Hi, the regional health service is putting a hydraulic knee joint out to tender for its limb centres. It's for people with an above-knee amputation, up to 100 kg, who walk indoors and outdoors at changing speeds. They want no batteries and nothing to charge. With weight on the bent knee it has to give way slowly, so that the wearer can go down a slope or sit down on it, and then let the shin swing freely for the next step. The wearer must also be able to set it by hand for cycling, for steady resistance, or locked straight. Cycling should stay blocked until the prosthetist releases it. It should bend at least 150 degrees for kneeling.

Keep it under 235 mm long from tip to tip, 50 wide, 90 deep and 1.1 kg, with the knee centre no more than 40 below the upper tip. Both ends go into the usual four-screw female adapters, so each needs the standard male pyramid: 10.5 mm high, flanks leaning 15 degrees, 16.7 across the flats at the widest, over a spherical seat of 25 mm radius. It lives in rain and sweat, from -10 to 40 °C, but not in the bath. The tender asks for ISO 10328 at the 100 kg level. It also wants tuning with a hand key while the leg is on, and a yearly check at the centre.

We'd make about 600 a year, priced in the middle of the market: well below the electronic knees, but it mustn't feel cheap. We're a precision machining shop. Our mills have three axes, and any mould has to be a simple two-part one.

---

## What one step asks of the knee

The wearer weighs 1,000 N. On a slope or when sitting down I take the load line 60 mm behind the knee axis, which gives 60 N m to brake. Sideways I take it 50 mm off centre, so 50 N m tries to tip the joint. In swing the shin needs almost no resistance. The joint must tell these two states apart without electricity.

## One axis and one cylinder

| Choice | Alternative at the brief's limits | Why it loses |
|---|---|---|
| Single axis | Four-bar linkage | Beside a 26 mm damper, 50 mm of width leaves 12 mm a side for a cheek, two links and their gaps. The oil supports the bent knee anyway |
| Linear cylinder | Vane damper on the axis, 30 mm wide and about 20 mm in radius | It fits, but its straight edges and corners leak. A round piston takes bought rings |
| Tilt-sensing valve | Valve worked by the wearer's weight | It needs a sprung joint in the load path, which is felt as play |
| Mechanical lock | Shutting off the oil | Oil creeps, and a relief valve must still be able to open |

The cylinder stands in the shin and pushes on ears behind the knee. This keeps the axis high, 35 mm under the upper tip.

## Sizing the cylinder

The rod pin sits 20 mm behind and 7 mm above the axis. Its lever arm is 19 mm with the knee straight, 17 mm at 60° and 7 mm at 90°. At 60°, 60 N m is 3.5 kN on the rod. A 16 mm bore would need 174 bar for that; a 20 mm bore (314 mm²) needs 111 bar, so I take 20.

A relief valve opens at 200 bar, or 108 N m at 60°. Its port is only 1 mm wide, so the spring needs just 16 N. I allow 230 bar at full flow: 23 N/mm² × 314 mm² = 7.2 kN, which sizes the axle and both damper pins.

The cylinder is shortest near 107°. There the oil has no arm. Beyond it the spring under the piston holds the knee bent, which suits sitting and kneeling. To brake until the wearer is seated, the rod pin must sit higher on the head; its place has to be worked out. This costs length for a longer stroke, and room under the upper adapter; the brief leaves 25 mm and 5 mm.

## Telling stance from swing

Flexion oil always has one narrow way out, restrictor S, set between 0.02 and 0.25 mm². At its tightest, 0.6 × 0.02 mm² × 160 m/s over 314 mm² gives 6 mm/s, or about 3.5 s to reach 60°. Leakage past the spool shortens this: with 0.01 mm of gap and 0.4 mm of overlap left it may match the flow through S, so it has to be worked out for the oil chosen.

The easy way out passes a 4 mm spool. A pendulum standing in the stream would be turned by it, so the pendulum only permits the spool to move. From about 7° of forward tilt a gate in the pendulum stands before the spool's tip, and about one bar opens the valve. At any other tilt the tip lands on the pendulum after at most 0.4 mm. The spool overlaps by 0.8 mm, so it stays shut, and oil pressure clamps the pendulum while the knee is loaded.

The price is that a knee first loaded with the shin tilted further forward gets no stance support. Steady resistance and the lock are for such ground. They don't catch a stumble, so in walking mode the valve must open only after toe load has pressed the straight knee on its bumper, and be barred again as soon as the shin swings forward. How it senses this has to be worked out and tried, and may cost room in the damper.

Separate adjusters set swing flexion and swing extension. Near full extension the piston narrows its outlet, and a bumper takes the rest.

## Four settings on one lever

The lever moves 9 mm in steps of 3. It holds the pendulum's gate open for cycling, frees it for walking, or holds it away for steady resistance. A removable screw bars cycling.

In the last position a rod releases a sprung pawl, which hooks a tooth on the head 32 mm ahead of the axis. It catches as a bent knee straightens. At 100 N m it carries 3.1 kN, and its 6 mm pin bears 3,100 / (2 × 28) = 55 MPa in shear. The pawl's 4.1 mm neck, 5 mm beside the pull, bears more: 3,100 × 5 / 42 + 3,100 / 62 = 420 MPa. Its hardness must be set for that.

## Pivots and pyramids

Two full-complement needle bearings fit inside the head, with seals outside them. Their centres are therefore only 11.6 mm apart. The worse one takes 7.2/2 + 50/11.6 = 7.9 kN against a static rating of 11.4 kN.

The lower bushes see 3,600 / (10 × 7) = 51 MPa. The rod eye sees 7,200 / (10 × 10) = 72 MPa, hence a PTFE-lined bronze bush.

The pyramids are separate steel pieces, because the adapters' screw points would dent aluminium. A 15 mm square carries the twist. An M8 screw at 25 N m pulls each down with about 18 kN.

## What each piece is made of

| Pieces | Material | Process and what it asks |
|---|---|---|
| Frame, head | 7075-T6, black anodised | Milled from the solid; pockets open to a side that a three-axis mill can reach |
| Damper body | 7075-T6, to be hard anodised; the model still shows it plain | Milled and drilled; every oil way runs in one of three square directions |
| Pyramids, rod, pins, spool, pendulum, pawl | Stainless 420, hardened | Turned or milled; running faces ground |
| Knee axle | 16MnCr5, case-hardened | Turned and ground as a bearing race |
| Gland, rod eye, pivot rings, plugs, valve cap, check seats, adjusters, selector, lever | Stainless 303 | Turned or milled |
| Lock rod | Stainless 304 | Cut from wire, headed and turned |
| Axle caps | 7075-T6, black anodised | Turned |
| Piston, rod guide, valve seat | Phosphor bronze | Turned; they run against steel or a hard coat |
| Reservoir piston, lid | Brass | Turned |
| Front cover, bumper; guard | TPU; PA6 | Two-part moulds, with draft on the cover's opening and the guard's slot; the cover's studs and barb are undercuts, so stripping it has to be tried |
| Slider | Acetal | Milled |
| Springs | Spring steel inside the damper, stainless 301 outside it | Coiled |

Bearings, bushes, seals, balls, screws and strainer are bought.

## Keeping the oil in

There are no hoses or cables. Plugs close the drillings; each seats on metal and seals with an O-ring. A sprung piston in a 12 mm side bore takes up the 2.3 ml that the rod displaces. It has 1.1 ml in reserve.

The cylinder's wall is 3 mm thick: 23 × 10 / 3 = 77 MPa at 230 bar. Drillings raise this locally. The floor over the valve chamber is 4 mm thick, with a 1.5 mm round at its edge.

## Assembly and service

1. Press in and coin the check seats, flush the body, then fit plugs and valves. Try each valve for leaks.
2. Fit the spring, piston, rod and gland. Fill under vacuum through the reservoir's bore.
3. Fit the pyramids, then the head's bearings, seals and guard.
4. Fit the bumper, lock and lever to the frame.
5. Press the axle through frame and head.
6. Put the damper in from behind, press in its pins, and snap on the cover.

With the cover off, a 1.5 mm key points straight at all three adjusters. At S it runs 2.1 mm beside the lock rod's axis. The rod's radius and the corner of a 2 mm key would need 1 + 1.15 mm, so that key would brush the rod as it turns; the 1.5 mm key needs only 1 + 0.87 mm. That leaves 0.2 mm, so it has to be tried. With the reservoir's lid off, the depth of its piston shows the oil level. The guard leaves only about 12 mm above that lid, so reaching it with the damper in place has to be tried.

## Against the brief

| Target | Verdict |
|---|---|
| 235 × 50 × 90 mm | Met as drawn: 210 × 45 × 77; length to be checked with the higher rod pin |
| 1.1 kg | Met: 0.94 kg |
| Knee centre within 40 mm of the tip | Met as drawn: 35 mm; the higher rod pin may need some of the rest |
| 150° of bend | Met as drawn: 180°; the ears' room to be checked with the higher rod pin |
| Braking under body weight | Met to about 84° at 60 N m, if the knee is first loaded with the shin less than 7° forward. Missed beyond either limit: 45 N m at 90°, none near 107°, and no stance support if first loaded further forward |
| Free swing | To be tested at slow and fast walks, also downhill: a knee that stays bent there gets no toe load to open the new valve control, so only its forward swing is free |
| Hand settings, cycling barred | Met |
| Female adapters | Sizes met; fit to be tested |
| -10 to 40 °C | Oil volume met: 17 ml × 0.0007 × 30 K uses 0.4 of the 1.1 ml, and 20 K of warmth 0.24 of the 0.68 ml left above. Braking heat would fill that near 77 °C, so the oil's temperature downhill has to be worked out. Damping in the cold to be tested |
| Rain and sweat | Open: the unsealed sintered steel bushes and blackened screws would rust and must become PTFE-lined bronze and stainless steel ones; then to be tested |
| ISO 10328, 100 kg | To be tested |
| Key tuning | To be tested: at S the 1.5 mm key clears the lock rod by only 0.2 mm; if it rubs, the rod must move |
| Yearly check | To be tested: reach to the reservoir's lid; if too tight, the guard must be cut back |
| Mid-market price | Not costed |

The knee drawn below still has its first valve control and rod pin. Both hold up its release, because a wearer could fall.

Two places need watching. The damper body is most stressed at port S, where only 2 mm parts the cylinder from a drilling; I estimate about 210 MPa at 200 bar. The ISO load test keeps the knee straight and the oil unloaded, so this needs its own fatigue sum and pulsing-pressure test before release. The needle bearings stand close together, and at proof load I expect about 10 kN on one, near its rating. What share the lands beside the bumper take must be worked out; if too little, the bearings must stand further apart.

design.py (build123d, millimetres) builds the pieces and their assembly, and ends with product, the parts list, where each made piece names the folder of its shop programs. Its other words: bodies: what moves as one, the first standing still; joins: how the copies of a body hold; joints: a tree, each at 0 in the pose drawn; holds_by: the pair that keeps a setting, or hand, or load; flexible: thin and springy; stops: copies that meet at the end of a range; loops: pins that close a linkage; followers: pushed along until they touch; springs: their two ends; order: each copy with the way it comes from, and how far; show: about six seconds of the product at work; stands: false if it is held, hung or bolted down; mounted: what a wall, door or bench holds; comes_out: pulls right out; pushed: stays until it is moved on; part_of: the larger machine; carries: the load of its use; yearly: how many are made in a year; spec: the ratings, loads, sizes and flows of such a product; drives: what moves each axis. Part 1 of 3:

FILE: design.py
"""Single-axis hydraulic prosthetic knee with a pendulum stance valve and a four-position mode lever.

x points to the rear, z up. The damper's pieces are placed in its own frame (u to the rear, y across, w along the rod,
from the lower pivot). The frame's inside, the selector and the lock are laid out along its sloping front (p, y, q),
which is how the damper lies when the knee is fully bent.
"""
import functools
import math
from bisect import bisect

from build123d import *


# ---- Axes
LENGTH, WIDTH = 210, 45
KNEE_Z = 175
FLEXION = 180
ROD_PIN_X, ROD_PIN_Z = 20, 182
PIVOT_X, PIVOT_Z = 6, 43
UPPER_X = -14  # the upper pyramid stands ahead of the knee axis
FRONT_SLOPE = 12
PIN_SPAN = math.hypot(ROD_PIN_X - PIVOT_X, ROD_PIN_Z - PIVOT_Z)
LEAN = math.degrees(math.atan2(ROD_PIN_X - PIVOT_X, ROD_PIN_Z - PIVOT_Z))
STROKE = PIN_SPAN - math.hypot(PIVOT_X, KNEE_Z - PIVOT_Z) + math.hypot(ROD_PIN_X, ROD_PIN_Z - KNEE_Z)
DAMPER = Pos(PIVOT_X, 0, PIVOT_Z) * Rot(0, LEAN, 0)
FRONT = Pos(PIVOT_X, 0, PIVOT_Z) * Rot(0, -FRONT_SLOPE, 0)
RUN, CLOSE, PRESS, LEAD = 0.05, 0.03, 0.03, 0.4  # on a diameter: running play, play of a ground pin, interference; lead-in chamfer
SQUEEZE, LIP = 0.2, 0.3  # by how much of its cord an O-ring is squeezed; how far a seal's lip is bent
FINE = 0.5  # pitch of the damper's fine threads
X, Y, Z, LEFT, AHEAD, DOWN = (1, 0, 0), (0, 1, 0), (0, 0, 1), (0, -1, 0), (-1, 0, 0), (0, 0, -1)

# ---- Pyramids: male pyramid and spherical seat for the four-screw adapter of modular prostheses
PYRAMID_H, PYRAMID_FLATS, PYRAMID_LEAN = 10.5, 16.4, 15
PYRAMID_D, CORNER_LEAN, PYRAMID_TIP_R, PYRAMID_ROOT_R = 20.5, 13, 2, 2.6  # the turned cone that stays at its four corners
FLANGE_D, FLANGE_T, FLANGE_PROUD = 22.4, 3, 0.3
SEAT_R, SEAT_TOP_R = 25, 11.6
SEAT_CENTRE = math.sqrt(SEAT_R**2 - SEAT_TOP_R**2) + FLANGE_PROUD  # from the flange's face
UPPER_FLANGE_Z, LOWER_FLANGE_Z = LENGTH - PYRAMID_H, PYRAMID_H
SQUARE_FLATS, SQUARE_R, SQUARE_END, SQUARE_EDGE = 15, 3.5, 11, 0.5  # a square under the flange clocks the flanks and carries the leg's twist
SOCKET_PLAY, SOCKET_LEAD, SOCKET_DEPTH = 0.1, 0.6, SQUARE_END + 0.3  # retaining compound fills the play
TIE_D, TIE_PITCH, TIE_TIP, TIE_HOLE, TIE_SEAT_D = 8, 1.25, 3, 8.4, 14.4  # a screw at 25 N m draws the flange on its seat with 18 kN; its hole ends under the neck
UPPER_TIE_L, LOWER_TIE_L, TIE_HEAD_D, TIE_HEAD_H, TIE_KEY = 30, 14, 14, 4.4, 5
UPPER_TIE_Z, LOWER_TIE_Z = UPPER_FLANGE_Z - TIE_TIP - UPPER_TIE_L, LOWER_FLANGE_Z + TIE_TIP + LOWER_TIE_L

# ---- Frame, outside
CHEEK_R, CHEEK_IN, EDGE_CHAMFER, BROW_CHAMFER = 12, 15.5, 1.3, 2  # the brow's chamfer runs on over the cover's wings
WAIST_R, WAIST_AIM = 23, (-3.9, 167)
HEEL, HEEL_FOOT = (17.6, 52.6), (14.7, 8)
TAPER_TOP_Z, TAPER_FOOT_Z, FOOT_Y = 150, 20.5, 19.9
PANEL_Y, PANEL_X, PANEL_TOP, PANEL_R, PANEL_BLEND = 19.5, -6, 156, 21, 3
SCOOP_Y, SHELF_Y, SCOOP_BLEND = 17.7, 18.6, 1.6
SCOOP = [(-60, 153), (-22.5, 153, 7), (-19, 137, 40), (-19, 78.8, 12), (-33, 67.4), (-60, 67.4), (-60, 133.5),
         (-23, 133.5, 2), (-26.5, 149.2, 2.5), (-60, 149.2)]
SHELF = [(-60, 138), (-21.5, 138, 2), (-21.5, 130, 2), (-60, 130)]  # a step at the foot of the pad in the scoop
NOSE_SECTION = [(0, 0), (0.7, 6), (2.6, 11.6), (5.8, 16.2), (10.5, 19), (17, 21.1), (25, 24)]  # behind the nose, across
NOSE_LINE = [(-18.4, 6.5), (-25, 43.5), (-29.8, 70.7), (-39.5, 111.3), (-51, 153.5)]
UNDERSIDE = [(19.7, 19.4), (27, 27.4)]  # radius and height, from the seat outward
LOWER_SEAT_RIM = 15
BAND_X, BAND_R, BAND_Z = -27.8, 14, (52.4, 65.4)  # the band that carries the mode marks
SEAM = [(-16.3, 188), (-26.3, 170, 40), (-30, 155.5, 6), (-37.3, 148.5, 12), (-26.6, 87.5, 30), (-30.6, 63.4)]

# ---- Frame, inside
POCKET_Y, POCKET_R, POCKET_BLEND = 13.75, 5.5, 3
FLOOR_P, FOOT_FLOOR_P, BAR_P = -24.7, -21.3, -8.5
POCKET_Q, STEP_Q, BAR_Q, STOP_Q = -12.4, 18.5, 100, 119.8
WINDOW = [(6.5, 35.2, 2.6), (10, 41, 10), (POCKET_Y, 58, 20), (POCKET_Y, BAR_Q, 2.6)]
SLIDER_RECESS_Y, SLIDER_RECESS_Q = 11, (-3, 36)
CHANNEL_X, CHANNEL_R = -8.5, 2.6  # its floor is the seat of the lower pyramid's screw
HEAD_ROOM = [(BAR_P, 108.5), (-4.2, 93.5)]  # floor and lower end of each step of the room that the ears swing through
LEDGE_P, LEDGE_Q = -21.7, 103.5
COVER_SEAT = [(-5, BAR_Q), (-35, BAR_Q), (-35, LEDGE_Q), (LEDGE_P, LEDGE_Q, 3.2), (LEDGE_P, STOP_Q), (-13.7, STOP_Q, 3.2), (-13.7, 138.5), (10, 138.5), (10, 111.5)]
PAWL_POCKET_Y, PAWL_POCKET_R, PAWL_FLOOR_P, HUB_FLOOR_P, HUB_Q = 7.7, 2.1, -14.7, -10.7, 115.5
# The bumper stands on the cross bar and takes the end of the swing. At about 15 N m it has given 15 per cent, and the head's chin
# lies flat on a land at each side of it, which carry the toe load; the piston is then still 0.8 short of the gland.
BUMPER_P, BUMPER_H, BUMPER_FOOT, BUMPER_TOP, BUMPER_PEG_Y, BUMPER_PEG_D, BUMPER_PEG_L = -10.9, 5, (4.6, 13), (3.8, 12.2), 3.8, 2.5, 2.2
BUMPER_GIVE, BUMPER_ROOM_Y, BUMPER_ROOM_R, LAND_R = 0.75, 8.2, 1.6, 2.6
LAND_Q = STOP_Q + BUMPER_H - BUMPER_GIVE
GIVE_ANGLE = math.degrees(BUMPER_GIVE / ((FRONT.inverse() * Pos(0, 0, KNEE_Z)).position.X - BUMPER_P))
HATCH, HATCH_P = [(12.5, 1.5, 4.2), (12.5, 8, 3), (3, 13.6, 8)], -23.7  # right half of the arched opening under the lever

# ---- Cover: rows of height, nose, centre of the section, half width
COVER_ROWS = [(67, -30.3, -28, 2.5), (68, -31.5, -27, 5.5), (71.9, -32.4, -25, 9.5), (79.3, -34.1, -22, 14.6), (89, -36.4, -20, 17.6),
              (104.2, -39.9, -22, 18.7), (119.4, -43.4, -24, 19), (134.6, -46.8, -25, 20.3), (146, -48.6, -24, 21.7), (158, -48.8, -20, 22.6),
              (170, -47.2, -16, 22.6), (177, -44.9, -14, 22.6), (181.5, -41.6, -13, 22.3), (184.3, -37.2, -13, 21.2), (185.7, -32, -13, 19.4)]
COVER_FULLNESS, COVER_WALL, COVER_GAP = 2.8, 2.2, 0.25
OPENING_X, OPENING_Y, OPENING_R, OPENING_Z = -35.6, 15.7, 13, 180
OPENING_DRAFT = 4  # the opening's sides spread toward the rear, since the mould shuts along them
SNAP_X, SNAP_Z, SNAP_D, SNAP_Y, SNAP_L, SNAP_FLOOR = -29.5, 170, 3, 17.1, 3.5, 16.8  # a stud inside each wing snaps about 2 deep into the cheek
RIB_X, RIB_Z, RIB_T = -37, 176.4, 1.5  # a rib across the nose keeps the wings from spreading
PEG_Y, PEG_Z, PEG_D, PEG_X, BARB_D, BARB_ROOM = 1.5, 69.4, 2.5, -27.2, 3.2, 3.6  # a barbed peg hooks the tip behind the window's sill

# ---- Head and guard
HEAD_Y, HEAD_TOP, EAR_R, HUB_R = 15, 190.6, 8.6, 13
UPPER_SEAT_RIM, NECK_LEAN, NECK_Z, DOME_BLEND = 20, 16.5, 177, 4
ROOF = [(-30, 184.6), (-19, 191.3, 12), (-2.35, 191.3), (-1.4, 194), (8, 194)]  # the dome overhangs the cheeks above this line, and meets them fully bent
THROAT_R = 4.5  # between ear and hub
FORK_Y, FORK_X, FORK_R = 5.2, 10.8, 3.1
TOOTH_P, TOOTH_Z, TOOTH_ROOT_R, NOTCH_X, CHIN_Z = -12.9, 167.7, 1.5, -29.5, 165  # the lock's tooth
CHIN_PLAN = [(-24.3, HEAD_Y), (-30.3, 11.2, 8), (-35, 4.2)]  # as wide as the cover's opening lets through
GUARD_CENTRE, GUARD_R, GUARD_Y, GUARD_WALL, GUARD_EDGE = (0.5, 176), 25, 14.8, 2, 2.8
GUARD_TOP, GUARD_FLANGE_Z = 173.8, CHIN_Z - 2.2
GUARD_STEP_X, GUARD_FRONT_X, GUARD_SCREW_X, GUARD_SCREW_Y, GUARD_NOTCH_Y = -11, -21, -16.5, 10.3, 6.6

# ---- Pivots
# Axle and rod pin go in from the left and are pressed into both walls, by a thicker and a thinner end; the pivot pin is pressed into the damper by its thicker middle.
AXLE_D, AXLE_Y, AXLE_SCREW, AXLE_SCREW_L, PIN_STEP = 12, 19.6, 6, 12, 0.5
NEEDLE_D, NEEDLE_W, NEEDLE_SEAT = 16, 10, 15.96  # full-complement needle bearing HN1210 and its seat in aluminium
AXLE_SEAL_W, AXLE_SEAL_Y = 3, 11  # a sealing ring outside each bearing keeps the grease in and sweat and rain out
THRUST_D, THRUST_T, THRUST_Y = 24, 1, 14.4
CAP_D, CAP_Y, CAP_T, CAP_DISH = 18.2, AXLE_Y, 2.8, 1
SCREW_HEAD_D, STAR_D, STAR_DEPTH = 11.3, 5.6, 2.2  # countersunk screw ISO 14581, socket T30
PIN_D, PIN_GROOVE_D, PIN_GROOVE_W, ROD_PIN_SCREW_Y = 10, 8.5, 3.6, 10
RING_D, RING_Y, RING_PRESS, RING_SHRINK = 16.5, 20.4, 0.04, 0.02  # pressing the ring in closes its bore to H7
BUSH_D, BUSH_W, BUSH_IN, BUSH_OVER = 14, 7, 13.2, 0.04  # bushes are sold this much over size; pressing them in closes their bore to H7
EYE_R, EYE_W, EYE_BUSH_D, EYE_NECK_D, EYE_SHOULDER = 8.4, 10, 12, 9.6, 12.5

# ---- Damper body
BODY_Y, BODY_TOP, BODY_REAR, BODY_BEVEL = 13, 95, 13, 7.6
FOOT_REAR, FOOT_RAMP = 14.5, (15, 22)
BODY_FRONT, FOOT_FRONT, FOOT_BOTTOM, BLOCK_W, BLOCK_R, FRONT_BEVEL = -24.3, -18.5, -8, 26.3, 1, 1.5
FOOT_FRONT_CUT, FOOT_REAR_CUT = (0.7, 2), (11.5, 5)  # length and height of the chamfers by which the foot clears the round corners of the frame's pocket
BORE_D, BORE_FLOOR, BORE_FOOT_R = 20, 28, 1.5  # the floor carries the stance pressure over the valve chamber; its round leaves no notch and centres the spring
ENTRY_D, ENTRY_W, ENTRY_ANGLE = 20.5, 82.3, 30  # the piston's rings pass the outlet in a wider entry, and are led into the bore by a cone
GLAND_D, GLAND_PITCH, GLAND_THREAD, GLAND_STEP, GLAND_LAND, GLAND_NOSE, GLAND_NOSE_D, GLAND_SEAL_W = 22, 0.75, 90.2, 89, 86, 83, 17.5, 87.3
SPANNER_D, SPANNER_DEPTH, SPANNER_CIRCLE, SMALL_SPANNER, SPANNER_TURN = 2, 2.5, 17.5, 11, -35  # holes for a pin spanner
ROD_D, ROD_THREAD = 10, 6
WIPER_D, WIPER_H, WIPER_LIP_D, WIPER_LIP_H = 13, 2, 11.6, 0.7  # the wiper lies in a closed groove, under a lip
ROD_SEAL_D, ROD_SEAL_H, ROD_SEAL_ROOM, GUIDE_D, GUIDE_H = 14, 2.8, 3, 15, 5.5
PISTON_TOP, PISTON_H, PISTON_PLAY, SPIGOT_D, SPIGOT_H = 81.7, 11.7, 0.08, 15.4, 1.5
PISTON_SEAL_W, SEAL_GROOVE_D, SEAL_GROOVE_W, SEAL_RING_T = 75.5, 12.5, 3.2, 1.5  # groove to ISO 7425-1 for a PTFE ring on an O-ring; the ring is wider than port E
BAND_W, BAND_GROOVE_D, BAND_GROOVE_W = 71.95, 16.9, 2.5  # groove to ISO 10766 for the guide ring
CUSHION_D, CUSHION_H = 19.8, 1

# ---- Oil circuit
# Flexion: lower chamber -> S, and beside it stance valve -> riser -> F, and the relief valve; all -> gallery -> check valve -> upper chamber.
# Extension: upper chamber -> E -> gallery -> check valve -> lower chamber. The reservoir stands on the gallery.
GALLERY_U, GALLERY_Y, GALLERY_D = -14.4, -7, 3
RISER_U, RISER_Y, RISER_D = -8.8, -9.9, 2.5  # it keeps away from the cylinder's wall, which carries the stance pressure round port S
RISER_PLUG_U, RISER_PLUG_Y = -8.5, -9.7  # its plug stands a little off its axis, clear of the way for the check valve's plug
ADJUSTER_W = {"S": 39, "F": 59.5, "E": 77.5}
ADJUSTER_Y = {"S": -6.6, "F": -7.5, "E": -7.5}
ADJUSTER_STOP_U = {"S": -20.3, "F": -21.5, "E": -21.5}
ADJUSTER_D, ADJUSTER_MOUTH, ADJUSTER_FLOOR, ADJUSTER_STOP_D, PORT_D, PORT_OFFSET = 6, 6.5, -11.7, 2, 2, 1.5
CAM_D, CAM_OFFSET, CAM_H, ADJUSTER_CORE, ADJUSTER_KEY = 3.2, 1.3, 1, 3.8, 1.5  # at S a 2 mm key would brush the lock rod
WAIST_D, WAIST_END = 2, 4.2  # the cam lies behind the gallery, and only this waist crosses it: 12 mm2 stay open at any setting
NEEDLE_PORT_D, NEEDLE_ANGLE, NEEDLE_TIP, NEEDLE_SHANK_D = 1.5, 12, 1.5, 2.2  # half a turn opens S to 0.25 mm2
NEEDLE_THREAD, NEEDLE_HEAD, NEEDLE_FLAT = 7, 2.5, 0.05  # the flat leaves 0.02 mm2 open on the seat, so the knee always yields
CHECK_BALL, CHECK_LIFT, UPPER_CHECK_W, LOWER_CHECK_W, CHECK_ROOM = 3.5, 1.2, 82.8, 31.3, 5.2
CHECK_SEAT_D, CHECK_SEAT_BORE, CHECK_SEAT_H = 4.2, 2.8, 1.8  # a steel seat, pressed against a ledge and coined with a ball
CROSS_Y, CROSS_D, OUTLET_W, INLET_W = -5.5, 3, 84.5, 29.6  # from the check valves into the cylinder; off centre, so that no ball is drawn over them
RELIEF_Y, RELIEF_W, RELIEF_SEAT, RELIEF_PORT_D, RELIEF_ROOM_D, RELIEF_BALL, RELIEF_LIFT = 1.5, 33.2, -11.7, 1, 3.3, 2.5, 0.3
RELIEF_BAR, PEAK_BAR = 200, 230  # its spring is picked on the bench to open at 108 N m with the knee at 60 degrees; the most at full flow
RESERVOIR_U, RESERVOIR_Y, RESERVOIR_D, RESERVOIR_FLOOR = -17.1, 5.8, 12, 38.3
RESERVE = 10  # 1.1 ml to spare under the piston, 0.8 at -10 C; over its working travel it has 6 for oil at 80 C
FLOAT_H, FLOAT_L, FLOAT_BORE, FLOAT_SLOT, BLEED_D = 5.5, 15.7, 10.6, (2, 1.5), 3  # crown, whole length, bore of the skirt
FLOAT_SEAL_D, FLOAT_SEAL_H, FLOAT_SEAL_ROOM = 8, 2.5, 3
LID_D, LID_H, LID_FLOOR, LID_SLOT = 13, 5, 1.7, (9, 1.5, 0.9)
LINK_W, LINK_D, SUMP_Y = 35, 2.4, 2.8

# ---- Plugs
# Each is screwed home on metal, which sets its depth, and is sealed by an O-ring. Oil and check plugs seat by a cone; relief and spool plugs by a flange.
OIL_PLUG, OIL_PLUG_BORE, OIL_PLUG_KEY = 5, 3.5, 2.5
CHECK_PLUG, CHECK_PLUG_BORE, CHECK_PLUG_KEY, CHECK_PIN_D, CHECK_WAY_D = 6, 4.5, 3, 2.6, 6.2
PLUG_THREAD, PLUG_STEP, PLUG_SEAL, PLUG_L, PLUG_KEY_DEPTH = 3.3, 4.1, 5.7, 7, 1.8  # from the outer face
RELIEF_PLUG, RELIEF_PLUG_FLANGE, RELIEF_PLUG_KEY, RELIEF_CUP = 6, 8.5, 3, (3.1, 1.3)
SPOOL_PLUG, SPOOL_PLUG_FLANGE, SPOOL_PLUG_KEY, SPOOL_CUP = 9, 11.5, 5, (7, 2.4)
PLUG_FLANGE_T, PLUG_NECK, FLANGED_L, GLAND_OVER = 1, 2.6, 5.6, 0.9  # the O-ring lies in the neck, in a bore this much over the thread
PLUG_NECK_SEAL, SEAL_LEAD, SEAL_LEAD_ANGLE = 2, 0.6, 20  # the ring's depth; the lead-in to ISO 3601-2 at that bore's mouth, which is wider than the ring
SEAL_LEAD_FLARE = SEAL_LEAD * math.tan(math.radians(SEAL_LEAD_ANGLE))

# ---- Stance valve
# A spring keeps the spool shut, and flexion pressure opens it only if the pendulum's gate stands before its tip: from 7.3 degrees of forward tilt.
# At any other tilt the tip lands on the pendulum and clamps it to the cap for as long as the knee is loaded. Open, the tip locks the pendulum,
# so the stream of the swing cannot turn it.
CHAMBER_U, CHAMBER_W, CHAMBER_D, CHAMBER_FLOOR = -4.5, 16, 16, 0.1
SPOOL_U, SPOOL_W, SPOOL_D, SPOOL_PLAY, SPOOL_BORE, SPOOL_TIP_D, SPOOL_TRAVEL = -1.2, 12.7, 4, 0.02, 2.8, 2, 2
SPOOL_HOLE_D, SPOOL_LAP, SPOOL_FLANGE_D, SPOOL_FLANGE_T = 1.5, 0.8, 6, 0.6
SEAT_D, SEAT_FACE, SEAT_STEP, SEAT_FLANGE_D, SEAT_FLANGE_T, SEAT_TAIL_D = 6, -2.1, -4.5, 8, 0.6, 5
SPOOL_PLUG_Y = FLANGED_L - SPOOL_CUP[1] - BODY_Y  # the floor of the plug's cup, on which the spool rests
SEAT_END = SPOOL_PLUG_Y + SPOOL_FLANGE_T + SPOOL_TRAVEL
FEED_Y, FEED_D, DUCT_END, DUCT_W, DUCT_WAY_D = -6.3, 3.5, (RISER_PLUG_U, 18), 4, 2.8
STRAINER_D, STRAINER_OVER, STRAINER_RIM, STRAINER_L = 4, 0.08, 1.5, 8  # all the spool's oil passes it; its thin rim is pressed in, and lies under the extension spring
PENDULUM_DROP, PENDULUM_SET, PENDULUM_D, PENDULUM_T, PENDULUM_PIN_D, PENDULUM_HOLE = 5, 4, 14, 3.5, 2, 2.25
SWITCH_ANGLE = 9.5  # its swing in walking mode
GATE_ANGLE, GATE_W, GATE_TOP = 30.2, 3.5, 7  # the gate still stands before the tip when the pendulum lies on the chamber's wall
NOTCH = [(-9, -6.9), (-1.5, -6.9, 1.05), (-1.5, -9.35, 1.05), (-4.5, -9.35), (-9, -10.3)]  # the selector's finger works in this notch, whose upper flank runs straight out to the rim
BALANCE_AT, BALANCE_D = (-3.4, -4), 1.8  # this hole and the notch balance the gate; it is too small to be put on the pin by mistake
VALVE_CAP_D, VALVE_CAP_Y, VALVE_CAP_STEP, VALVE_CAP_THREAD = 18, 4.2, 7.3, 8.9
ANVIL_D, ANVIL_W, ANVIL_H = 8.4, 1, 0.3  # a narrow ring on the cap backs the pendulum, which would stick to a whole face
SELECTOR_W, SELECTOR_D, SELECTOR_END, SELECTOR_FLOOR, SELECTOR_SEAL_U = 12.5, 6, -12.7, -9.6, -14.3
SELECTOR_PIN_U, SELECTOR_PIN_D, SELECTOR_PIN_L, PUNCH_D = -16.7, 1.5, 10, 2
CRANK_ARM, CRANK_T, CRANK_HUB_R, CRANK_PIN_D, CRANK_TIP = 9, 2, 3.6, 2.5, -26.2
FINGER_D, FINGER_OFFSET, FINGER_TIP = 1.5, 2.15, -8.9

# ---- Mode lever and lock
MODE_STEP = 3
MODE_Y = {"cycling": 1.5 * MODE_STEP, "walking": 0.5 * MODE_STEP, "yield": -0.5 * MODE_STEP, "lock": -1.5 * MODE_STEP}
KNOB_W, KNOB_P = 8.5, -28.6
KNOB = [(-28.65, 22.4), (-37.6, 24, 4), (-37.6, 14, 4.2), (-33.2, 13.8), (-33.2, 16.5, 1), (-28.65, 16.5)]
SLOT_Q, STEM_W, TONGUE_Y, TONGUE_P = (16.6, 20.9), 3.8, 5.5, -28  # the slider's tongue guides the lever in the slot
COUNTER_Q, MARK_P, MARK_D = (11, 22.8), -32, 1.5
TICK_W, TICK_L = 1, 2.7  # a tick over the lever for each mode
STOP_SCREW_P, STOP_SCREW_Y, STOP_SCREW_Q, STOP_SCREW_SEAT = -27.5, 7.7, 14, 4  # its tip bars the slider from cycling mode
SLIDER_T, SLIDER_Q, SHOULDER_Q, FORK_W, FORK_SLOT, FORK_TOP, BOSS_Q, BOSS_P = 3, (2.2, 25.4), 15.8, 9, 2.8, 14.5, 21.2, -19.2
DETENT_Y, DETENT_Q, DETENT_BALL, DETENT_DEPTH = (-0.5 * MODE_STEP, 1.5 * MODE_STEP), 23.2, 2.5, 4.75  # two balls of 5 N hold each mode against 10 N, or 15 with friction
DIMPLE_D, DIMPLE_ANGLE, DIMPLE_Y = 2, 90, sorted({mode + y for mode in MODE_Y.values() for y in DETENT_Y})
# The rod's spring holds the pawl open. In lock mode the slider's ramp lifts the rod, and the pawl's own weaker spring swings it in;
# so a bent knee pushes the pawl aside as it straightens, and the pawl drops in over the tooth.
LOCK_ROD_P, LOCK_ROD_Y, LOCK_ROD_D, LOCK_HEAD_D, LOCK_HEAD_H, LOCK_LIFT, RAMP_ANGLE, RAMP_H = -26.5, -4.5, 2, 4, 1.5, 2, 50, 2.5
LOCK_TIP_D, LOCK_LAND = 1, 1.2  # the rod stays up for this much of the lever's way out of lock, which is further than the detent draws it back
CLIP_Q, CLIP_GROOVE_D, CLIP_GROOVE_W, CLIP_D, CLIP_T = 80, 1.5, 0.5, 4, 0.4  # E-clip DIN 6799
PAWL_P, PAWL_Q, PAWL_W, PAWL_HUB_R, PAWL_TAIL, PAWL_PIN_D, PAWL_PIN_L, PAWL_SCREW_Y = -15.7, 109.5, 15, 4.5, 3.8, 6, 28, -11
HOOK_Q, HOOK_TIP, HOOK_TOP, PAWL_BACK, PAWL_FRONT, LOBE_R, LOBE_SLOT = 21.15, 1.6, 27, -2.9, -7, 1.5, 2.3

# ---- Springs: wire, outside diameter, active coils, free length
EXTENSION_SPRING = (1.25, 18.4, 6, 67)
RESERVOIR_SPRING = (0.7, 10, 11.5, 65)
CHECK_SPRING = (0.2, 3.3, 4.5, 3.9)
RELIEF_SPRING = (0.55, 2.9, 7, 7.8)
SPOOL_SPRING = (0.35, 6, 2, 5.5)
DETENT_SPRING = (0.35, 2.4, 4, 4.4)  # this and the next two lie outside the oil, and are stainless
LOCK_ROD_SPRING = (0.5, 3.4, 28, 31.5)
PAWL_SPRING = (0.45, 4.4, 5.5, 10.2)


def front(p, q):
    """x and z of a place that is given along the sloping front."""
    spot = (FRONT * Pos(p, 0, q)).position
    return spot.X, spot.Z


def side_plane(y=0.0, frame=Location()):
    """A sketch plane at y with the frame's x and z as its axes; it extrudes toward -y."""
    return Plane(frame * Plane.XZ.offset(-y).location)


def cross_plane(x=0.0, frame=Location()):
    """A sketch plane at x with the frame's y and z as its axes; it extrudes toward the rear."""
    return Plane(frame * Plane.YZ.offset(x).location)


def outline(plane, corners):
    """A polygon on the plane; a third number rounds that corner."""
    with BuildSketch(plane) as sketch:
        Polygon(*[c[:2] for c in corners], align=None)
        for x, y, radius in (c for c in corners if len(c) == 3):
            fillet(sketch.vertices().sort_by_distance((x, y, 0))[0], radius)
    return sketch.sketch


def both_sides(half):
    """The corners of a symmetric outline from those of its right half."""
    return [*half, *[(-c[0], *c[1:]) for c in reversed(half)]]


def bore(start, end, d, point=0):
    """The room that a hole takes from start to end; point is the angle of the drill's tip beyond the end."""
    start, way = Vector(start), Vector(end) - Vector(start)
    tip = d / 2 / math.tan(math.radians(point / 2)) if point else 0
    section = Wire.make_polygon([(0, 0, 0), (d / 2, 0, 0), (d / 2, 0, way.length), (0, 0, way.length + tip)])
    return Solid.revolve(Face(section), 360, Axis.Z).moved(Plane(start, z_dir=way).location)


def mouth(at, into, d, size=LEAD):
    """The lead-in chamfer of a hole."""
    return Solid.make_cone(d / 2 + size, d / 2 - size, 2 * size, Plane(at, z_dir=into))


def tapped(start, into, d, pitch, thread, depth, point=140):
    """A tapped hole: the thread at its major diameter, and the tap drill beyond it."""
    start, into = Vector(start), Vector(into).normalized()
    return [bore(start, start + into * thread, d), bore(start, start + into * depth, d - pitch, point)]


def port(at, out, d, pitch, thread, step, bore_d):
    """A thread that opens toward out, and the cone between its tap drill and the bore, which leads a seal in and seats a plug."""
    into = -Vector(out)
    return [*tapped(at, into, d, pitch, thread, step, 0), mouth(Vector(at) + into * step, into, bore_d, (d - pitch - bore_d) / 2)]


def stepped_hole(x, z, d):
    """The holes in two walls for a pin d that is a step thicker on the left and a step thinner on the right."""
    return [bore((x, s * WIDTH, z), (x, 0, z), d - s * PIN_STEP) for s in (1, -1)]


def square(z, play=0.0):
    """The section of the pyramid's square at a height, or of the socket that it fits with this play."""
    with BuildSketch(Plane.XY.offset(z)) as sketch:
        RectangleRounded(SQUARE_FLATS + play, SQUARE_FLATS + play, SQUARE_R + play / 2)
    return sketch.sketch


def pyramid_socket(face, into, screw_l):
    """The room that a pyramid and the shank of its screw take, with the flange's face at face."""
    with BuildPart() as socket:
        add([bore((0, 0, 0), (0, 0, FLANGE_T), FLANGE_D + 2 * SOCKET_PLAY), bore((0, 0, 0), (0, 0, TIE_TIP + screw_l), TIE_HOLE)])
        extrude(square(0, SOCKET_PLAY), SOCKET_DEPTH)
        extrude(square(FLANGE_T, SOCKET_PLAY + 2 * SOCKET_LEAD), SOCKET_LEAD, taper=45)
    return socket.part.moved(Plane(face, x_dir=(1, 0, 0), z_dir=into).location)


def seat_height(radius):
    """How far the spherical seat has fallen behind the flange's face at this radius."""
    return SEAT_CENTRE - math.sqrt(SEAT_R**2 - radius**2)


def ahead_of_seam(gap=0.0):
    """Seen from the side, all that the cover hides."""
    line = [(x - gap, *rest) for x, *rest in SEAM]
    return outline(Plane.XZ, [(-70, 200), (line[0][0], 200), *line, (-70, line[-1][1])])


def smooth_rows(rows, count):
    """Rows at even steps on curves through the given ones that never overshoot them."""
    steps = [math.dist(a, b) for a, b in zip(rows, rows[1:])]
    marks = [sum(steps[:k]) for k in range(len(rows))]
    rates = [[(v - u) / h for u, v in zip(a, b)] for a, b, h in zip(rows, rows[1:], steps)]
    slopes = [rates[0], *([2 * p * q / (p + q) if p * q > 0 else 0 for p, q in zip(a, b)] for a, b in zip(rates, rates[1:])), rates[-1]]
    even = []
    for i in range(count):
        s = marks[-1] * i / (count - 1)
        k = min(bisect(marks, s), len(steps)) - 1
        t, h = (s - marks[k]) / steps[k], steps[k]
        even.append([(1 + 2 * t) * (1 - t) ** 2 * a + t * (1 - t) ** 2 * h * p + t * t * (3 - 2 * t) * b + t * t * (t - 1) * h * q
                     for a, b, p, q in zip(rows[k], rows[k + 1], slopes[k], slopes[k + 1])])
    return even


def brow_chamfers():
    """What the chamfer along the top of each cheek takes from frame and cover."""
    top = (FRONT.inverse() * Pos(0, 0, KNEE_Z)).position.Z + CHEEK_R
    with BuildPart() as chamfers:
        for s in (1, -1):
            wedge = [(s * (WIDTH / 2 + 2), top - BROW_CHAMFER - 2), (s * (WIDTH / 2 + 2), top + 8), (s * (WIDTH / 2 - BROW_CHAMFER - 8), top + 8)]
            extrude(outline(cross_plane(0, FRONT), wedge), 40, both=True)
    return chamfers.part


@functools.cache
def cover_body(inset=0.0):
    """The cover's outer form as one solid, or the form that lies inset inside it."""
    rows = COVER_ROWS
    if inset:
        slopes = [math.atan2(b[1] - a[1], b[0] - a[0]) for a, b in zip(rows[1:], rows[3:])] + [math.pi / 2]
        rows = [(z - inset * math.sin(a), nose + inset * math.cos(a), centre + 1, half - inset * max(math.cos(a), 0.4))
                for (z, nose, centre, half), a in zip(rows[2:], slopes)]
    sections = []
    for z, nose, centre, half in smooth_rows(rows, 36):
        points = []
        for k in range(17):
            c, s = math.sin(math.pi * k / 16), -math.cos(math.pi * k / 16)
            reach = (abs(c) ** COVER_FULLNESS + abs(s) ** COVER_FULLNESS) ** (-1 / COVER_FULLNESS)
            points.append(Vector(centre + (nose - centre) * c * reach, half * s * reach, z))
        sections.append(Wire([Edge.make_spline(points, parameters=list(range(17))), Edge.make_line(points[-1], points[0])]))
    body = Solid.make_loft(sections)
    return body if inset else body - brow_chamfers()


def cover_opening():
    """The notch in the cover's top that the head swings through."""
    rear, nose = (OPENING_Y + (x - OPENING_X - OPENING_R) * math.tan(math.radians(OPENING_DRAFT)) for x in (0, OPENING_X))
    with BuildPart() as notch:
        corners = [(0, -rear), (0, rear), (OPENING_X, nose, OPENING_R), (OPENING_X, -nose, OPENING_R)]
        extrude(outline(Plane.XY.offset(OPENING_Z), corners), LENGTH - OPENING_Z, dir=(0, 0, 1))
    return notch.part


def cover_room():
    """The room inside the cover, into which the rib stands."""
    with BuildPart() as room:
        add(cover_body(COVER_WALL))
        rib = [(x, RIB_Z + s * (RIB_T / 2 + (RIB_X - x) / 40)) for x, s in ((RIB_X, -1), (RIB_X, 1), (RIB_X - 12, 1), (RIB_X - 12, -1))]
        extrude(outline(Plane.XZ, rib), WIDTH, both=True, mode=Mode.SUBTRACT)
    return room.part


def cover_studs():
    """Two snap studs in the wings and the barbed peg at the tip."""
    studs = [Solid.make_cone(SNAP_D / 2 - 0.3, SNAP_D / 2, SNAP_L, Plane((SNAP_X, s * SNAP_Y, SNAP_Z), z_dir=(0, s, 0))) for s in (1, -1)]
    shank = (PEG_D - 0.1) / 2
    with BuildPart() as peg:
        revolve(half_section([(shank, -3.7), (shank, -0.3), (BARB_D / 2, -0.05), (BARB_D / 2, 0.3), (shank - 0.2, 1.6)]), Axis.Z)
    return [*studs, peg.part.moved(Plane((PEG_X, PEG_Y, PEG_Z), z_dir=(1, 0, 0)).location)]


def make_cover():
    with BuildPart() as cover:
        add(cover_body())
        add(cover_room(), mode=Mode.SUBTRACT)
        extrude(ahead_of_seam(COVER_GAP), 30, both=True, mode=Mode.INTERSECT)
        add(cover_opening(), mode=Mode.SUBTRACT)
        add(cover_studs())
    return cover.part


def side_y(z):
    """Half the frame's width over its outer faces, which taper toward the foot."""
    return min(WIDTH / 2, FOOT_Y + (WIDTH / 2 - FOOT_Y) * (z - TAPER_FOOT_Z) / (TAPER_TOP_Z - TAPER_FOOT_Z))


def frame_profile():
    """The frame from the side: heel, waist and round cheek."""
    crown = Vector(0, KNEE_Z) + Vector(0, CHEEK_R).rotate(Axis.Z, FRONT_SLOPE)
    brow = crown + Vector(-55, 0).rotate(Axis.Z, FRONT_SLOPE)
    with BuildSketch(Plane.XZ) as profile:
        Polygon((brow.X, HEEL_FOOT[1]), HEEL_FOOT, HEEL, WAIST_AIM, crown, brow, align=None)
        with Locations((0, KNEE_Z)):
            Circle(CHEEK_R)
        fillet(profile.vertices().sort_by_distance((WAIST_AIM[0], KNEE_Z - CHEEK_R, 0))[0], WAIST_R)
    return profile.sketch


def side_recess(corners, floor, blend):
    """A recess in the left side with a rounded foot, and its mirror image."""
    with BuildPart() as recess:
        extrude(outline(side_plane(-floor), corners), 7, dir=(0, -1, 0))
        fillet([e for e in recess.edges().group_by(Axis.Y)[-1] if e.center().X > -59], blend)
        mirror(about=Plane.XZ)
    return recess.part


def nose_cutter():
    """All that lies ahead of the frame's rounded front."""
    sections = []
    for x, z in NOSE_LINE:
        points = [Vector(x + back, y, z) for back, y in [*[(b, -y) for b, y in NOSE_SECTION[:0:-1]], *NOSE_SECTION]]
        corners = [points[-1], Vector(x - 45, points[-1].Y, z), Vector(x - 45, points[0].Y, z), points[0]]
        sections.append(Wire([Edge.make_spline(points), *(Edge.make_line(a, b) for a, b in zip(corners, corners[1:]))]))
    return Solid.make_loft(sections)


def frame_underside():
    """Half section of all that lies under the lower seat."""
    top, rim = LOWER_FLANGE_Z + FLANGE_PROUD, LOWER_FLANGE_Z + seat_height(LOWER_SEAT_RIM)
    with BuildSketch(Plane.XZ) as section:
        with BuildLine():
            RadiusArc((SEAT_TOP_R, top), (LOWER_SEAT_RIM, rim), -SEAT_R)
            Polyline((LOWER_SEAT_RIM, rim), *UNDERSIDE, (70, UNDERSIDE[-1][1]), (70, 0), (0, 0), (0, top), (SEAT_TOP_R, top))
        make_face()
    return section.sketch


@functools.cache
def frame_skin():
    """The frame's outside as one solid."""
    brow = brow_chamfers()
    with BuildPart() as skin:
        extrude(frame_profile(), WIDTH / 2, both=True)
        taper = both_sides([(side_y(0), 0), (WIDTH / 2, TAPER_TOP_Z), (WIDTH / 2, LENGTH)])
        extrude(outline(Plane.YZ, taper), 70, both=True, mode=Mode.INTERSECT)
        sides = skin.faces().filter_by(lambda f: abs(f.normal_at().Y) > 0.99)
        chamfer([e for e in sides.edges() if abs(e.tangent_at(0.5).X) < 0.99 and e.center().X > -40], EDGE_CHAMFER)
        add(brow, mode=Mode.SUBTRACT)
        add(side_recess([(-60, 0), (PANEL_X, 0), (PANEL_X, PANEL_TOP, PANEL_R), (-60, PANEL_TOP)], PANEL_Y, PANEL_BLEND), mode=Mode.SUBTRACT)
        add(nose_cutter(), mode=Mode.SUBTRACT)
        with BuildSketch(Plane.XY.offset(BAND_Z[0])), Locations((BAND_X + BAND_R, 0)):
            Circle(BAND_R)
        extrude(amount=BAND_Z[1] - BAND_Z[0])
        revolve(frame_underside(), Axis.Z, mode=Mode.SUBTRACT)
        extrude(ahead_of_seam(), 30, both=True, mode=Mode.SUBTRACT)
        with BuildPart() as seat:  # the cover lies on this
            add(cover_body(COVER_WALL + COVER_GAP))
            extrude(outline(side_plane(0, FRONT), COVER_SEAT), 30, both=True, mode=Mode.INTERSECT)
            extrude(ahead_of_seam(), 30, both=True, mode=Mode.INTERSECT)
        for corners, floor in ((SCOOP, SCOOP_Y), (SHELF, SHELF_Y)):
            add(side_recess(corners, floor, SCOOP_BLEND), mode=Mode.SUBTRACT)
    return skin.part


def frame_pocket(q0, q1, floor):
    """A pocket for the damper, open to the rear, with a rounded floor."""
    with BuildPart() as pocket:
        extrude(outline(cross_plane(floor), both_sides([(POCKET_Y, q0, POCKET_R), (POCKET_Y, q1, POCKET_R)])), 70, dir=(1, 0, 0))
        fillet(pocket.edges().group_by(Axis.X)[0], POCKET_BLEND)
    return pocket.part.moved(FRONT)

def make_frame():
    to_front, to_rear = (FRONT * Pos(-1, 0, 0)).position - FRONT.position, (FRONT * Pos(1, 0, 0)).position - FRONT.position
    slot_y = MODE_Y["cycling"] + TONGUE_Y
    with BuildPart() as frame:
        add(frame_skin())
        # Room for the head, the damper and the slider
        lands = [(BUMPER_ROOM_Y, STOP_Q, BUMPER_ROOM_R), (BUMPER_ROOM_Y, LAND_Q), (CHEEK_IN, LAND_Q, LAND_R), (CHEEK_IN, 160)]
        extrude(outline(cross_plane(-50, FRONT), both_sides(lands)), 100, dir=to_rear, mode=Mode.SUBTRACT)
        for floor, q in HEAD_ROOM:
            extrude(outline(cross_plane(floor, FRONT), both_sides([(CHEEK_IN, q, POCKET_R), (CHEEK_IN, 160)])), 60, dir=to_rear, mode=Mode.SUBTRACT)
        add([frame_pocket(POCKET_Q, STEP_Q + 12, FOOT_FLOOR_P), frame_pocket(STEP_Q, BAR_Q, FLOOR_P)], mode=Mode.SUBTRACT)
        extrude(outline(cross_plane(BAR_P, FRONT), both_sides([(POCKET_Y, BAR_Q - 20), (POCKET_Y, STOP_Q)])), 60, dir=to_rear, mode=Mode.SUBTRACT)
        extrude(outline(cross_plane(BAR_P, FRONT), both_sides(WINDOW)), 30, dir=to_front, mode=Mode.SUBTRACT)
        recess = both_sides([(SLIDER_RECESS_Y, q, POCKET_R) for q in SLIDER_RECESS_Q])
        extrude(outline(cross_plane(FLOOR_P, FRONT), recess), 10, dir=to_rear, mode=Mode.SUBTRACT)
        # Lever slot, its sliding face, the ticks over it, and the opening below it
        extrude(outline(cross_plane(FLOOR_P, FRONT), both_sides([(slot_y + 1.6, q, 1.6) for q in SLOT_Q])), 10, dir=to_front, mode=Mode.SUBTRACT)
        extrude(outline(cross_plane(KNOB_P, FRONT), both_sides([(15, q) for q in COUNTER_Q])), 5, dir=to_front, mode=Mode.SUBTRACT)
        with BuildSketch(cross_plane(KNOB_P, FRONT)), Locations(*[(y, COUNTER_Q[1]) for y in MODE_Y.values()]):
            SlotOverall(2 * TICK_L, TICK_W, rotation=90)
        extrude(amount=-5, mode=Mode.SUBTRACT)
        extrude(outline(cross_plane(HATCH_P, FRONT), both_sides(HATCH)), 10, dir=to_front, mode=Mode.SUBTRACT)
        # Pawl pocket
        extrude(outline(cross_plane(PAWL_FLOOR_P, FRONT), both_sides([(PAWL_POCKET_Y, HUB_Q - 5), (PAWL_POCKET_Y, STOP_Q + 5)])), 20, dir=to_front, mode=Mode.SUBTRACT)
        hub = both_sides([(PAWL_POCKET_Y, q, PAWL_POCKET_R) for q in (LEDGE_Q, HUB_Q)])
        extrude(outline(cross_plane(HUB_FLOOR_P, FRONT), hub), 20, dir=to_front, mode=Mode.SUBTRACT)
        holes = [bore((LOCK_ROD_P, LOCK_ROD_Y, LEDGE_Q + 1), (LOCK_ROD_P, LOCK_ROD_Y, SLOT_Q[1] - 1), LOCK_ROD_D + 0.2),
                 bore((KNOB_P - 5, STOP_SCREW_Y, STOP_SCREW_Q), (STOP_SCREW_P, STOP_SCREW_Y, STOP_SCREW_Q), STOP_SCREW_SEAT),
                 bore((STOP_SCREW_P, STOP_SCREW_Y, STOP_SCREW_Q), (FOOT_FLOOR_P + 1, STOP_SCREW_Y, STOP_SCREW_Q), 3),
                 bore((PAWL_P, WIDTH / 2, PAWL_Q), (PAWL_P, -PAWL_PIN_L / 2 - 1, PAWL_Q), PAWL_PIN_D, 140),
                 bore((LEDGE_P - 1, PAWL_SCREW_Y, PAWL_Q), (PAWL_P, PAWL_SCREW_Y, PAWL_Q), 3),
                 *[bore((BUMPER_P, s * BUMPER_PEG_Y, STOP_Q + 1), (BUMPER_P, s * BUMPER_PEG_Y, STOP_Q - BUMPER_PEG_L - 0.3), BUMPER_PEG_D, 118) for s in (1, -1)],
                 *[bore((FLOOR_P + 1, y, DETENT_Q), (FLOOR_P, y, DETENT_Q), DIMPLE_D, DIMPLE_ANGLE) for y in DIMPLE_Y]]
        add([hole.moved(FRONT) for hole in holes], mode=Mode.SUBTRACT)
        # The seat of the pyramid's screw
        channel = both_sides([(TIE_SEAT_D / 2 + CHANNEL_R, LOWER_TIE_Z, CHANNEL_R), (TIE_SEAT_D / 2 + CHANNEL_R, LOWER_TIE_Z + 8)])
        extrude(outline(cross_plane(CHANNEL_X), channel), 30, dir=(1, 0, 0), mode=Mode.SUBTRACT)
        # Pivots, cover fastenings and the pyramid's socket
        holes = [*stepped_hole(0, KNEE_Z, AXLE_D), bore((PIVOT_X, -WIDTH, PIVOT_Z), (PIVOT_X, WIDTH, PIVOT_Z), RING_D),
                 bore((PEG_X - 5, PEG_Y, PEG_Z), (PEG_X, PEG_Y, PEG_Z), PEG_D), bore((PEG_X + 5, PEG_Y, PEG_Z), (PEG_X, PEG_Y, PEG_Z), BARB_ROOM, 118),
                 pyramid_socket((0, 0, LOWER_FLANGE_Z), (0, 0, 1), LOWER_TIE_L)]
        for s in (1, -1):
            holes += [bore((0, s * WIDTH, KNEE_Z), (0, s * CAP_Y, KNEE_Z), CAP_D + 0.2), mouth((0, s * CAP_Y, KNEE_Z), (0, -s, 0), AXLE_D - s * PIN_STEP, LEAD / 2),
                      bore((SNAP_X, s * WIDTH, SNAP_Z), (SNAP_X, s * SNAP_FLOOR, SNAP_Z), SNAP_D)]
        add(holes, mode=Mode.SUBTRACT)
    return frame.part


def head_profile():
    """The head from the side: ear, hub, chin and the lock's tooth."""
    tooth = front(TOOTH_P, STOP_Q + BUMPER_H + (BUMPER_P - TOOTH_P) * math.tan(math.radians(GIVE_ANGLE)))
    tooth_x = tooth[0] - (TOOTH_Z - tooth[1]) * math.tan(math.radians(FRONT_SLOPE))
    chin_x = tooth[0] + (CHIN_Z - tooth[1]) / math.tan(math.radians(FRONT_SLOPE - GIVE_ANGLE))
    with BuildSketch(Plane.XZ) as profile:
        Polygon((UPPER_X, HEAD_TOP), (UPPER_X, NECK_Z), (NOTCH_X, NECK_Z), (NOTCH_X, TOOTH_Z), (tooth_x, TOOTH_Z), tooth,
                (chin_x, CHIN_Z), (0, CHIN_Z), (HUB_R - 2, KNEE_Z - 2), (ROD_PIN_X, ROD_PIN_Z - EAR_R), (ROD_PIN_X, HEAD_TOP), align=None)
        with Locations((0, KNEE_Z)):
            Circle(HUB_R)
        with Locations((ROD_PIN_X, ROD_PIN_Z)):
            Circle(EAR_R)
        fillet(profile.vertices().sort_by_distance((HUB_R, KNEE_Z - 2, 0))[0], THROAT_R)
        fillet(profile.vertices().sort_by_distance((NOTCH_X, TOOTH_Z, 0))[0], TOOTH_ROOT_R)
        fillet(profile.vertices().sort_by_distance((-8, CHIN_Z, 0))[0], 4.2)
    return profile.sketch


def head_dome():
    """Half section of the upper seat and the cone under it."""
    top, rim = UPPER_FLANGE_Z - FLANGE_PROUD, UPPER_FLANGE_Z - seat_height(UPPER_SEAT_RIM)
    neck = UPPER_SEAT_RIM - (HEAD_TOP - NECK_Z) * math.tan(math.radians(NECK_LEAN))
    with BuildSketch(Plane.XZ.shift_origin((UPPER_X, 0, 0))) as section:
        with BuildLine():
            RadiusArc((SEAT_TOP_R, top), (UPPER_SEAT_RIM, rim), SEAT_R)
            Polyline((UPPER_SEAT_RIM, rim), (UPPER_SEAT_RIM, HEAD_TOP), (neck, NECK_Z), (0, NECK_Z), (0, top), (SEAT_TOP_R, top))  # a land under the rim
        make_face()
    return section.sketch


def dome_foot():
    """Half section of the blend by which the seat runs out on top of the ears."""
    centre_z = UPPER_FLANGE_Z - SEAT_CENTRE
    rise = HEAD_TOP + DOME_BLEND - centre_z
    toe, share = math.sqrt((SEAT_R + DOME_BLEND) ** 2 - rise**2), SEAT_R / (SEAT_R + DOME_BLEND)
    start = (toe * share, centre_z + rise * share)
    with BuildSketch(Plane.XZ.shift_origin((UPPER_X, 0, 0))) as section:
        with BuildLine():
            RadiusArc(start, (toe, HEAD_TOP), -DOME_BLEND)
            Polyline((toe, HEAD_TOP), (SEAT_TOP_R, HEAD_TOP), start)
        make_face()
    return section.sketch


def make_head():
    with BuildPart() as head:
        extrude(head_profile(), HEAD_Y, both=True)
        for s in (1, -1):
            chin = [(x, s * y, *radius) for x, y, *radius in [*CHIN_PLAN, (CHIN_PLAN[-1][0], HEAD_Y)]]
            extrude(outline(Plane.XY.offset(NECK_Z), chin), 20, dir=(0, 0, -1), mode=Mode.SUBTRACT)
        revolve(head_dome(), Axis((UPPER_X, 0, 0), Z))
        with BuildPart():
            revolve(dome_foot(), Axis((UPPER_X, 0, 0), Z))
            extrude(outline(Plane.XZ, [(UPPER_X, NECK_Z), (ROD_PIN_X, NECK_Z), (ROD_PIN_X, LENGTH), (UPPER_X, LENGTH)]), HEAD_Y, both=True, mode=Mode.INTERSECT)
        for s in (1, -1):
            extrude(outline(side_plane(s * HEAD_Y), [*ROOF, (ROOF[-1][0], 170), (ROOF[0][0], 170)]), 8, dir=(0, s, 0), mode=Mode.SUBTRACT)
        fork = [(40, -FORK_Y), (40, FORK_Y), (FORK_X, FORK_Y, FORK_R), (FORK_X, -FORK_Y, FORK_R)]
        extrude(outline(Plane.XY.offset(160), fork), 40, dir=(0, 0, 1), mode=Mode.SUBTRACT)
        holes = [bore((0, -WIDTH, KNEE_Z), (0, WIDTH, KNEE_Z), NEEDLE_SEAT), *stepped_hole(ROD_PIN_X, ROD_PIN_Z, PIN_D),
                 bore((ROD_PIN_X + 10, ROD_PIN_SCREW_Y, ROD_PIN_Z), (ROD_PIN_X, ROD_PIN_SCREW_Y, ROD_PIN_Z), 3),
                 bore((UPPER_X, 0, CHIN_Z - 5), (UPPER_X, 0, UPPER_TIE_Z), TIE_SEAT_D), pyramid_socket((UPPER_X, 0, UPPER_FLANGE_Z), (0, 0, -1), UPPER_TIE_L)]
        for s in (1, -1):
            holes += [bore((0, s * WIDTH, KNEE_Z), (0, s * THRUST_Y, KNEE_Z), THRUST_D + 0.2), mouth((0, s * THRUST_Y, KNEE_Z), (0, -s, 0), NEEDLE_SEAT),
                      mouth((ROD_PIN_X, s * HEAD_Y, ROD_PIN_Z), (0, -s, 0), PIN_D - s * PIN_STEP, LEAD / 2),
                      *tapped((GUARD_SCREW_X, s * GUARD_SCREW_Y, CHIN_Z), (0, 0, 1), 3, 0.5, 7, 9)]
        add(holes, mode=Mode.SUBTRACT)
    return head.part


def guard_body(inset=0.0):
    """The guard's outer form, or the room inside it: a drum about the knee axis, stepped at the front, with drafted sides."""
    half, draft = GUARD_Y - inset, math.tan(math.radians(1))
    with BuildPart() as drum:
        with BuildSketch(Plane.XZ), Locations(GUARD_CENTRE):
            Circle(GUARD_R - inset)
        extrude(amount=half, both=True)
        extrude(outline(Plane.YZ, both_sides([(half - 30 * draft, KNEE_Z - 30), (half, KNEE_Z)])), 30, both=True, mode=Mode.INTERSECT)
        fillet(drum.edges().filter_by(lambda e: e.geom_type != GeomType.LINE), GUARD_EDGE - inset)
        step = [(-30, 140), (GUARD_STEP_X + inset + 0.6, 140), (GUARD_STEP_X + inset, GUARD_FLANGE_Z + 1.5 * inset), (-30, GUARD_FLANGE_Z + 1.5 * inset)]
        extrude(outline(Plane.XZ, step), 20, both=True, mode=Mode.SUBTRACT)
    return drum.part


def under_head():
    """Seen from the side, the room under the head that the guard fills."""
    with BuildSketch(Plane.XZ) as room:
        Polygon((GUARD_FRONT_X, 140), (40, 140), (40, GUARD_TOP), (0, GUARD_TOP), (GUARD_FRONT_X, CHIN_Z + 1), align=None)
        add(Plane.XZ.to_local_coords(head_profile()), mode=Mode.SUBTRACT)
    return room.sketch


def guard_cuts():
    """The rod's slot, the notch for the head of the pyramid's screw, and the screw holes."""
    slot = Solid.make_loft([Wire.make_polygon([(FORK_X - d, -FORK_Y - 0.3 - d, z), (40, -FORK_Y - 0.3 - d, z), (40, FORK_Y + 0.3 + d, z), (FORK_X - d, FORK_Y + 0.3 + d, z)])
                            for z, d in ((145, 0.5), (KNEE_Z, 0))], ruled=True)
    notch = Solid.make_box(16, 2 * GUARD_NOTCH_Y, 6, Plane((GUARD_FRONT_X - 1, -GUARD_NOTCH_Y, UPPER_TIE_Z - TIE_HEAD_H - 0.4)))
    return [slot, notch, *[bore((GUARD_SCREW_X, s * GUARD_SCREW_Y, CHIN_Z - 3), (GUARD_SCREW_X, s * GUARD_SCREW_Y, CHIN_Z + 1), 3.4) for s in (1, -1)]]


def make_guard():
    with BuildPart() as guard:
        add(guard_body())
        add(guard_body(GUARD_WALL), mode=Mode.SUBTRACT)
        extrude(under_head(), 20, both=True, mode=Mode.INTERSECT)
        add(guard_cuts(), mode=Mode.SUBTRACT)
    return guard.part


# ---- Turned pieces: half sections as radius and height, up the outside and down the inside
def groove(d, root_d, z, width):
    """A square groove on a diameter d, with its middle at z."""
    return [(d / 2, z - width / 2), (root_d / 2, z - width / 2), (root_d / 2, z + width / 2), (d / 2, z + width / 2)]


def seal_groove(bore_d, z):
    """The groove that squeezes an O-ring of 1 mm cord against the bore."""
    return groove(bore_d - RUN, bore_d - 2 * (1 - SQUEEZE), z, 1.4)


def seated_thread(bore_d, d, pitch, step, thread, top):
    """From a spigot upward: the cone that seats in a port, the relief, and the thread."""
    root, foot = d / 2 - 0.65 * pitch, step - (d - pitch - bore_d) / 2
    return [((bore_d - RUN) / 2, foot - RUN / 2), (root, foot + root - bore_d / 2), (root, thread), (d / 2, thread + 0.65 * pitch), (d / 2, top - 0.3), (d / 2 - 0.3, top)]


def rod_section(d, z0, z1, c=LEAD, between=()):
    """A round from z0 to z1 with both ends chamfered."""
    return [(d / 2 - c, z0), (d / 2, z0 + c), *between, (d / 2, z1 - c), (d / 2 - c, z1)]


def half_section(outside, inside=None):
    """The sketch to revolve; without an inside it is closed on the axis."""
    return outline(Plane.XZ, [*outside, *reversed(inside or [(0, outside[0][1]), (0, outside[-1][1])])])


def hexagon(across_flats, z):
    with BuildSketch(Plane.XY.offset(z)) as sketch:
        RegularPolygon(across_flats / 2, 6, major_radius=False)
    return sketch.sketch


def spanner_holes(z, depth, circle, d=SPANNER_D):
    """Two holes for a pin spanner in the face at z; a negative depth goes down."""
    return [bore((x, 0, z), (x, 0, z + depth), d, 118) for x in (circle / 2, -circle / 2)]


TIE_THREAD, TIE_DRILL = SQUARE_END - TIE_TIP + 2, SQUARE_END - TIE_TIP + 4
PYRAMID_SECTION = [(FLANGE_D / 2, -FLANGE_T), (FLANGE_D / 2, 0), (PYRAMID_D / 2 - PYRAMID_H * math.tan(math.radians(CORNER_LEAN)), 0, PYRAMID_ROOT_R),
                   (PYRAMID_D / 2, PYRAMID_H, PYRAMID_TIP_R), (PYRAMID_D / 2 - 2 * PYRAMID_TIP_R, PYRAMID_H)]
PYRAMID_FLANK = [(FLANGE_D, RUN), (PYRAMID_FLATS / 2 - PYRAMID_H * math.tan(math.radians(PYRAMID_LEAN)) + 0.2, RUN, PYRAMID_ROOT_R),
                 (PYRAMID_FLATS / 2 + 0.2, PYRAMID_H), (FLANGE_D, PYRAMID_H)]  # the cutter stays just clear of the turned flange


def make_pyramid():
    with BuildPart() as pyramid:
        revolve(half_section(PYRAMID_SECTION), Axis.Z)
        for turn in range(4):
            extrude(outline(Plane.XZ.rotated((0, 0, 90 * turn)), PYRAMID_FLANK), FLANGE_D, both=True, mode=Mode.SUBTRACT)
        extrude(square(-SQUARE_END), SQUARE_END - FLANGE_T)
        fillet(pyramid.faces().filter_by(Plane.XY).sort_by(Axis.Z)[1].inner_wires()[0].edges(), SQUARE_EDGE)
        chamfer(pyramid.edges().group_by(Axis.Z)[0], SQUARE_EDGE)
        add(tapped((0, 0, -SQUARE_END), (0, 0, 1), TIE_D, TIE_PITCH, TIE_THREAD, TIE_DRILL), mode=Mode.SUBTRACT)
    return pyramid.part


def pin_lands(d, half, inner):
    """Diameter, start and end of each land of a stepped pin, from left to right: the thick end, the journal between the walls, the thin end."""
    return [(d + PIN_STEP + PRESS, -half, -inner), (d - CLOSE, -inner, inner), (d - PIN_STEP + PRESS, inner, half)]


def stepped_pin(d, half, inner, between=()):
    """The lands, joined by cones that lead each into its hole."""
    thick, journal, thin = (land[0] / 2 for land in pin_lands(d, half, inner))
    return [(thick - 0.2, -half), (thick, 0.2 - half), (thick, journal - thick - inner), (journal, -inner), (journal, inner + thin - journal), (thin, inner),
            *between, (thin, half - 0.3), (thin - 0.3, half)]


AXLE_SECTION = stepped_pin(AXLE_D, AXLE_Y, CHEEK_IN)
AXLE_THREAD, AXLE_DRILL, AXLE_SINK = 11.8, 14, 9


def make_knee_axle():
    with BuildPart() as axle:
        revolve(half_section(AXLE_SECTION), Axis.Z)
        for s in (1, -1):
            end = (0, 0, s * AXLE_Y)
            add([*tapped(end, (0, 0, -s), AXLE_SCREW, 1, AXLE_THREAD, AXLE_DRILL), mouth(end, (0, 0, -s), AXLE_SCREW, (AXLE_SINK - AXLE_SCREW) / 2)], mode=Mode.SUBTRACT)
    return axle.part


SCREW_FACE, SCREW_RIM = CAP_T - CAP_DISH, 0.5  # where the screw's head lies in the cap; its cylindrical rim
CAP_OUTSIDE = rod_section(CAP_D, 0, CAP_T, 0.3)
CAP_INSIDE = [(SCREW_HEAD_D / 2 - SCREW_FACE + SCREW_RIM, 0), (SCREW_HEAD_D / 2 + 0.15, SCREW_FACE - SCREW_RIM + 0.15), (SCREW_HEAD_D / 2 + 0.15, SCREW_FACE), (CAP_D / 2 - 0.8, CAP_T)]


def make_axle_cap():
    with BuildPart() as cap:
        revolve(half_section(CAP_OUTSIDE, CAP_INSIDE), Axis.Z)
    return cap.part


PIVOT_PIN_Y, PIVOT_HOLE = BUSH_IN + BUSH_W, PIN_D + PIN_STEP
PIVOT_MIDDLE = rod_section(PIVOT_HOLE + PRESS, -BODY_Y, BODY_Y, (PIN_STEP + PRESS + CLOSE) / 2)
PIVOT_PIN_SECTION = rod_section(PIN_D - CLOSE, -PIVOT_PIN_Y, PIVOT_PIN_Y, 0.3, PIVOT_MIDDLE)
ROD_PIN_SECTION = stepped_pin(PIN_D, HEAD_Y, FORK_Y, groove(PIN_D - PIN_STEP + PRESS, PIN_GROOVE_D, ROD_PIN_SCREW_Y, PIN_GROOVE_W))  # the set screw's groove


def make_rod_pin():
    with BuildPart() as pin:
        revolve(half_section(ROD_PIN_SECTION), Axis.Z)
    return pin.part


def make_pivot_pin():
    with BuildPart() as pin:
        revolve(half_section(PIVOT_PIN_SECTION), Axis.Z)
    return pin.part


RING_W = RING_Y - POCKET_Y
RING_BORE = BUSH_D + RING_SHRINK
RING_OUTSIDE = rod_section(RING_D + RING_PRESS, 0, RING_W, 0.3)
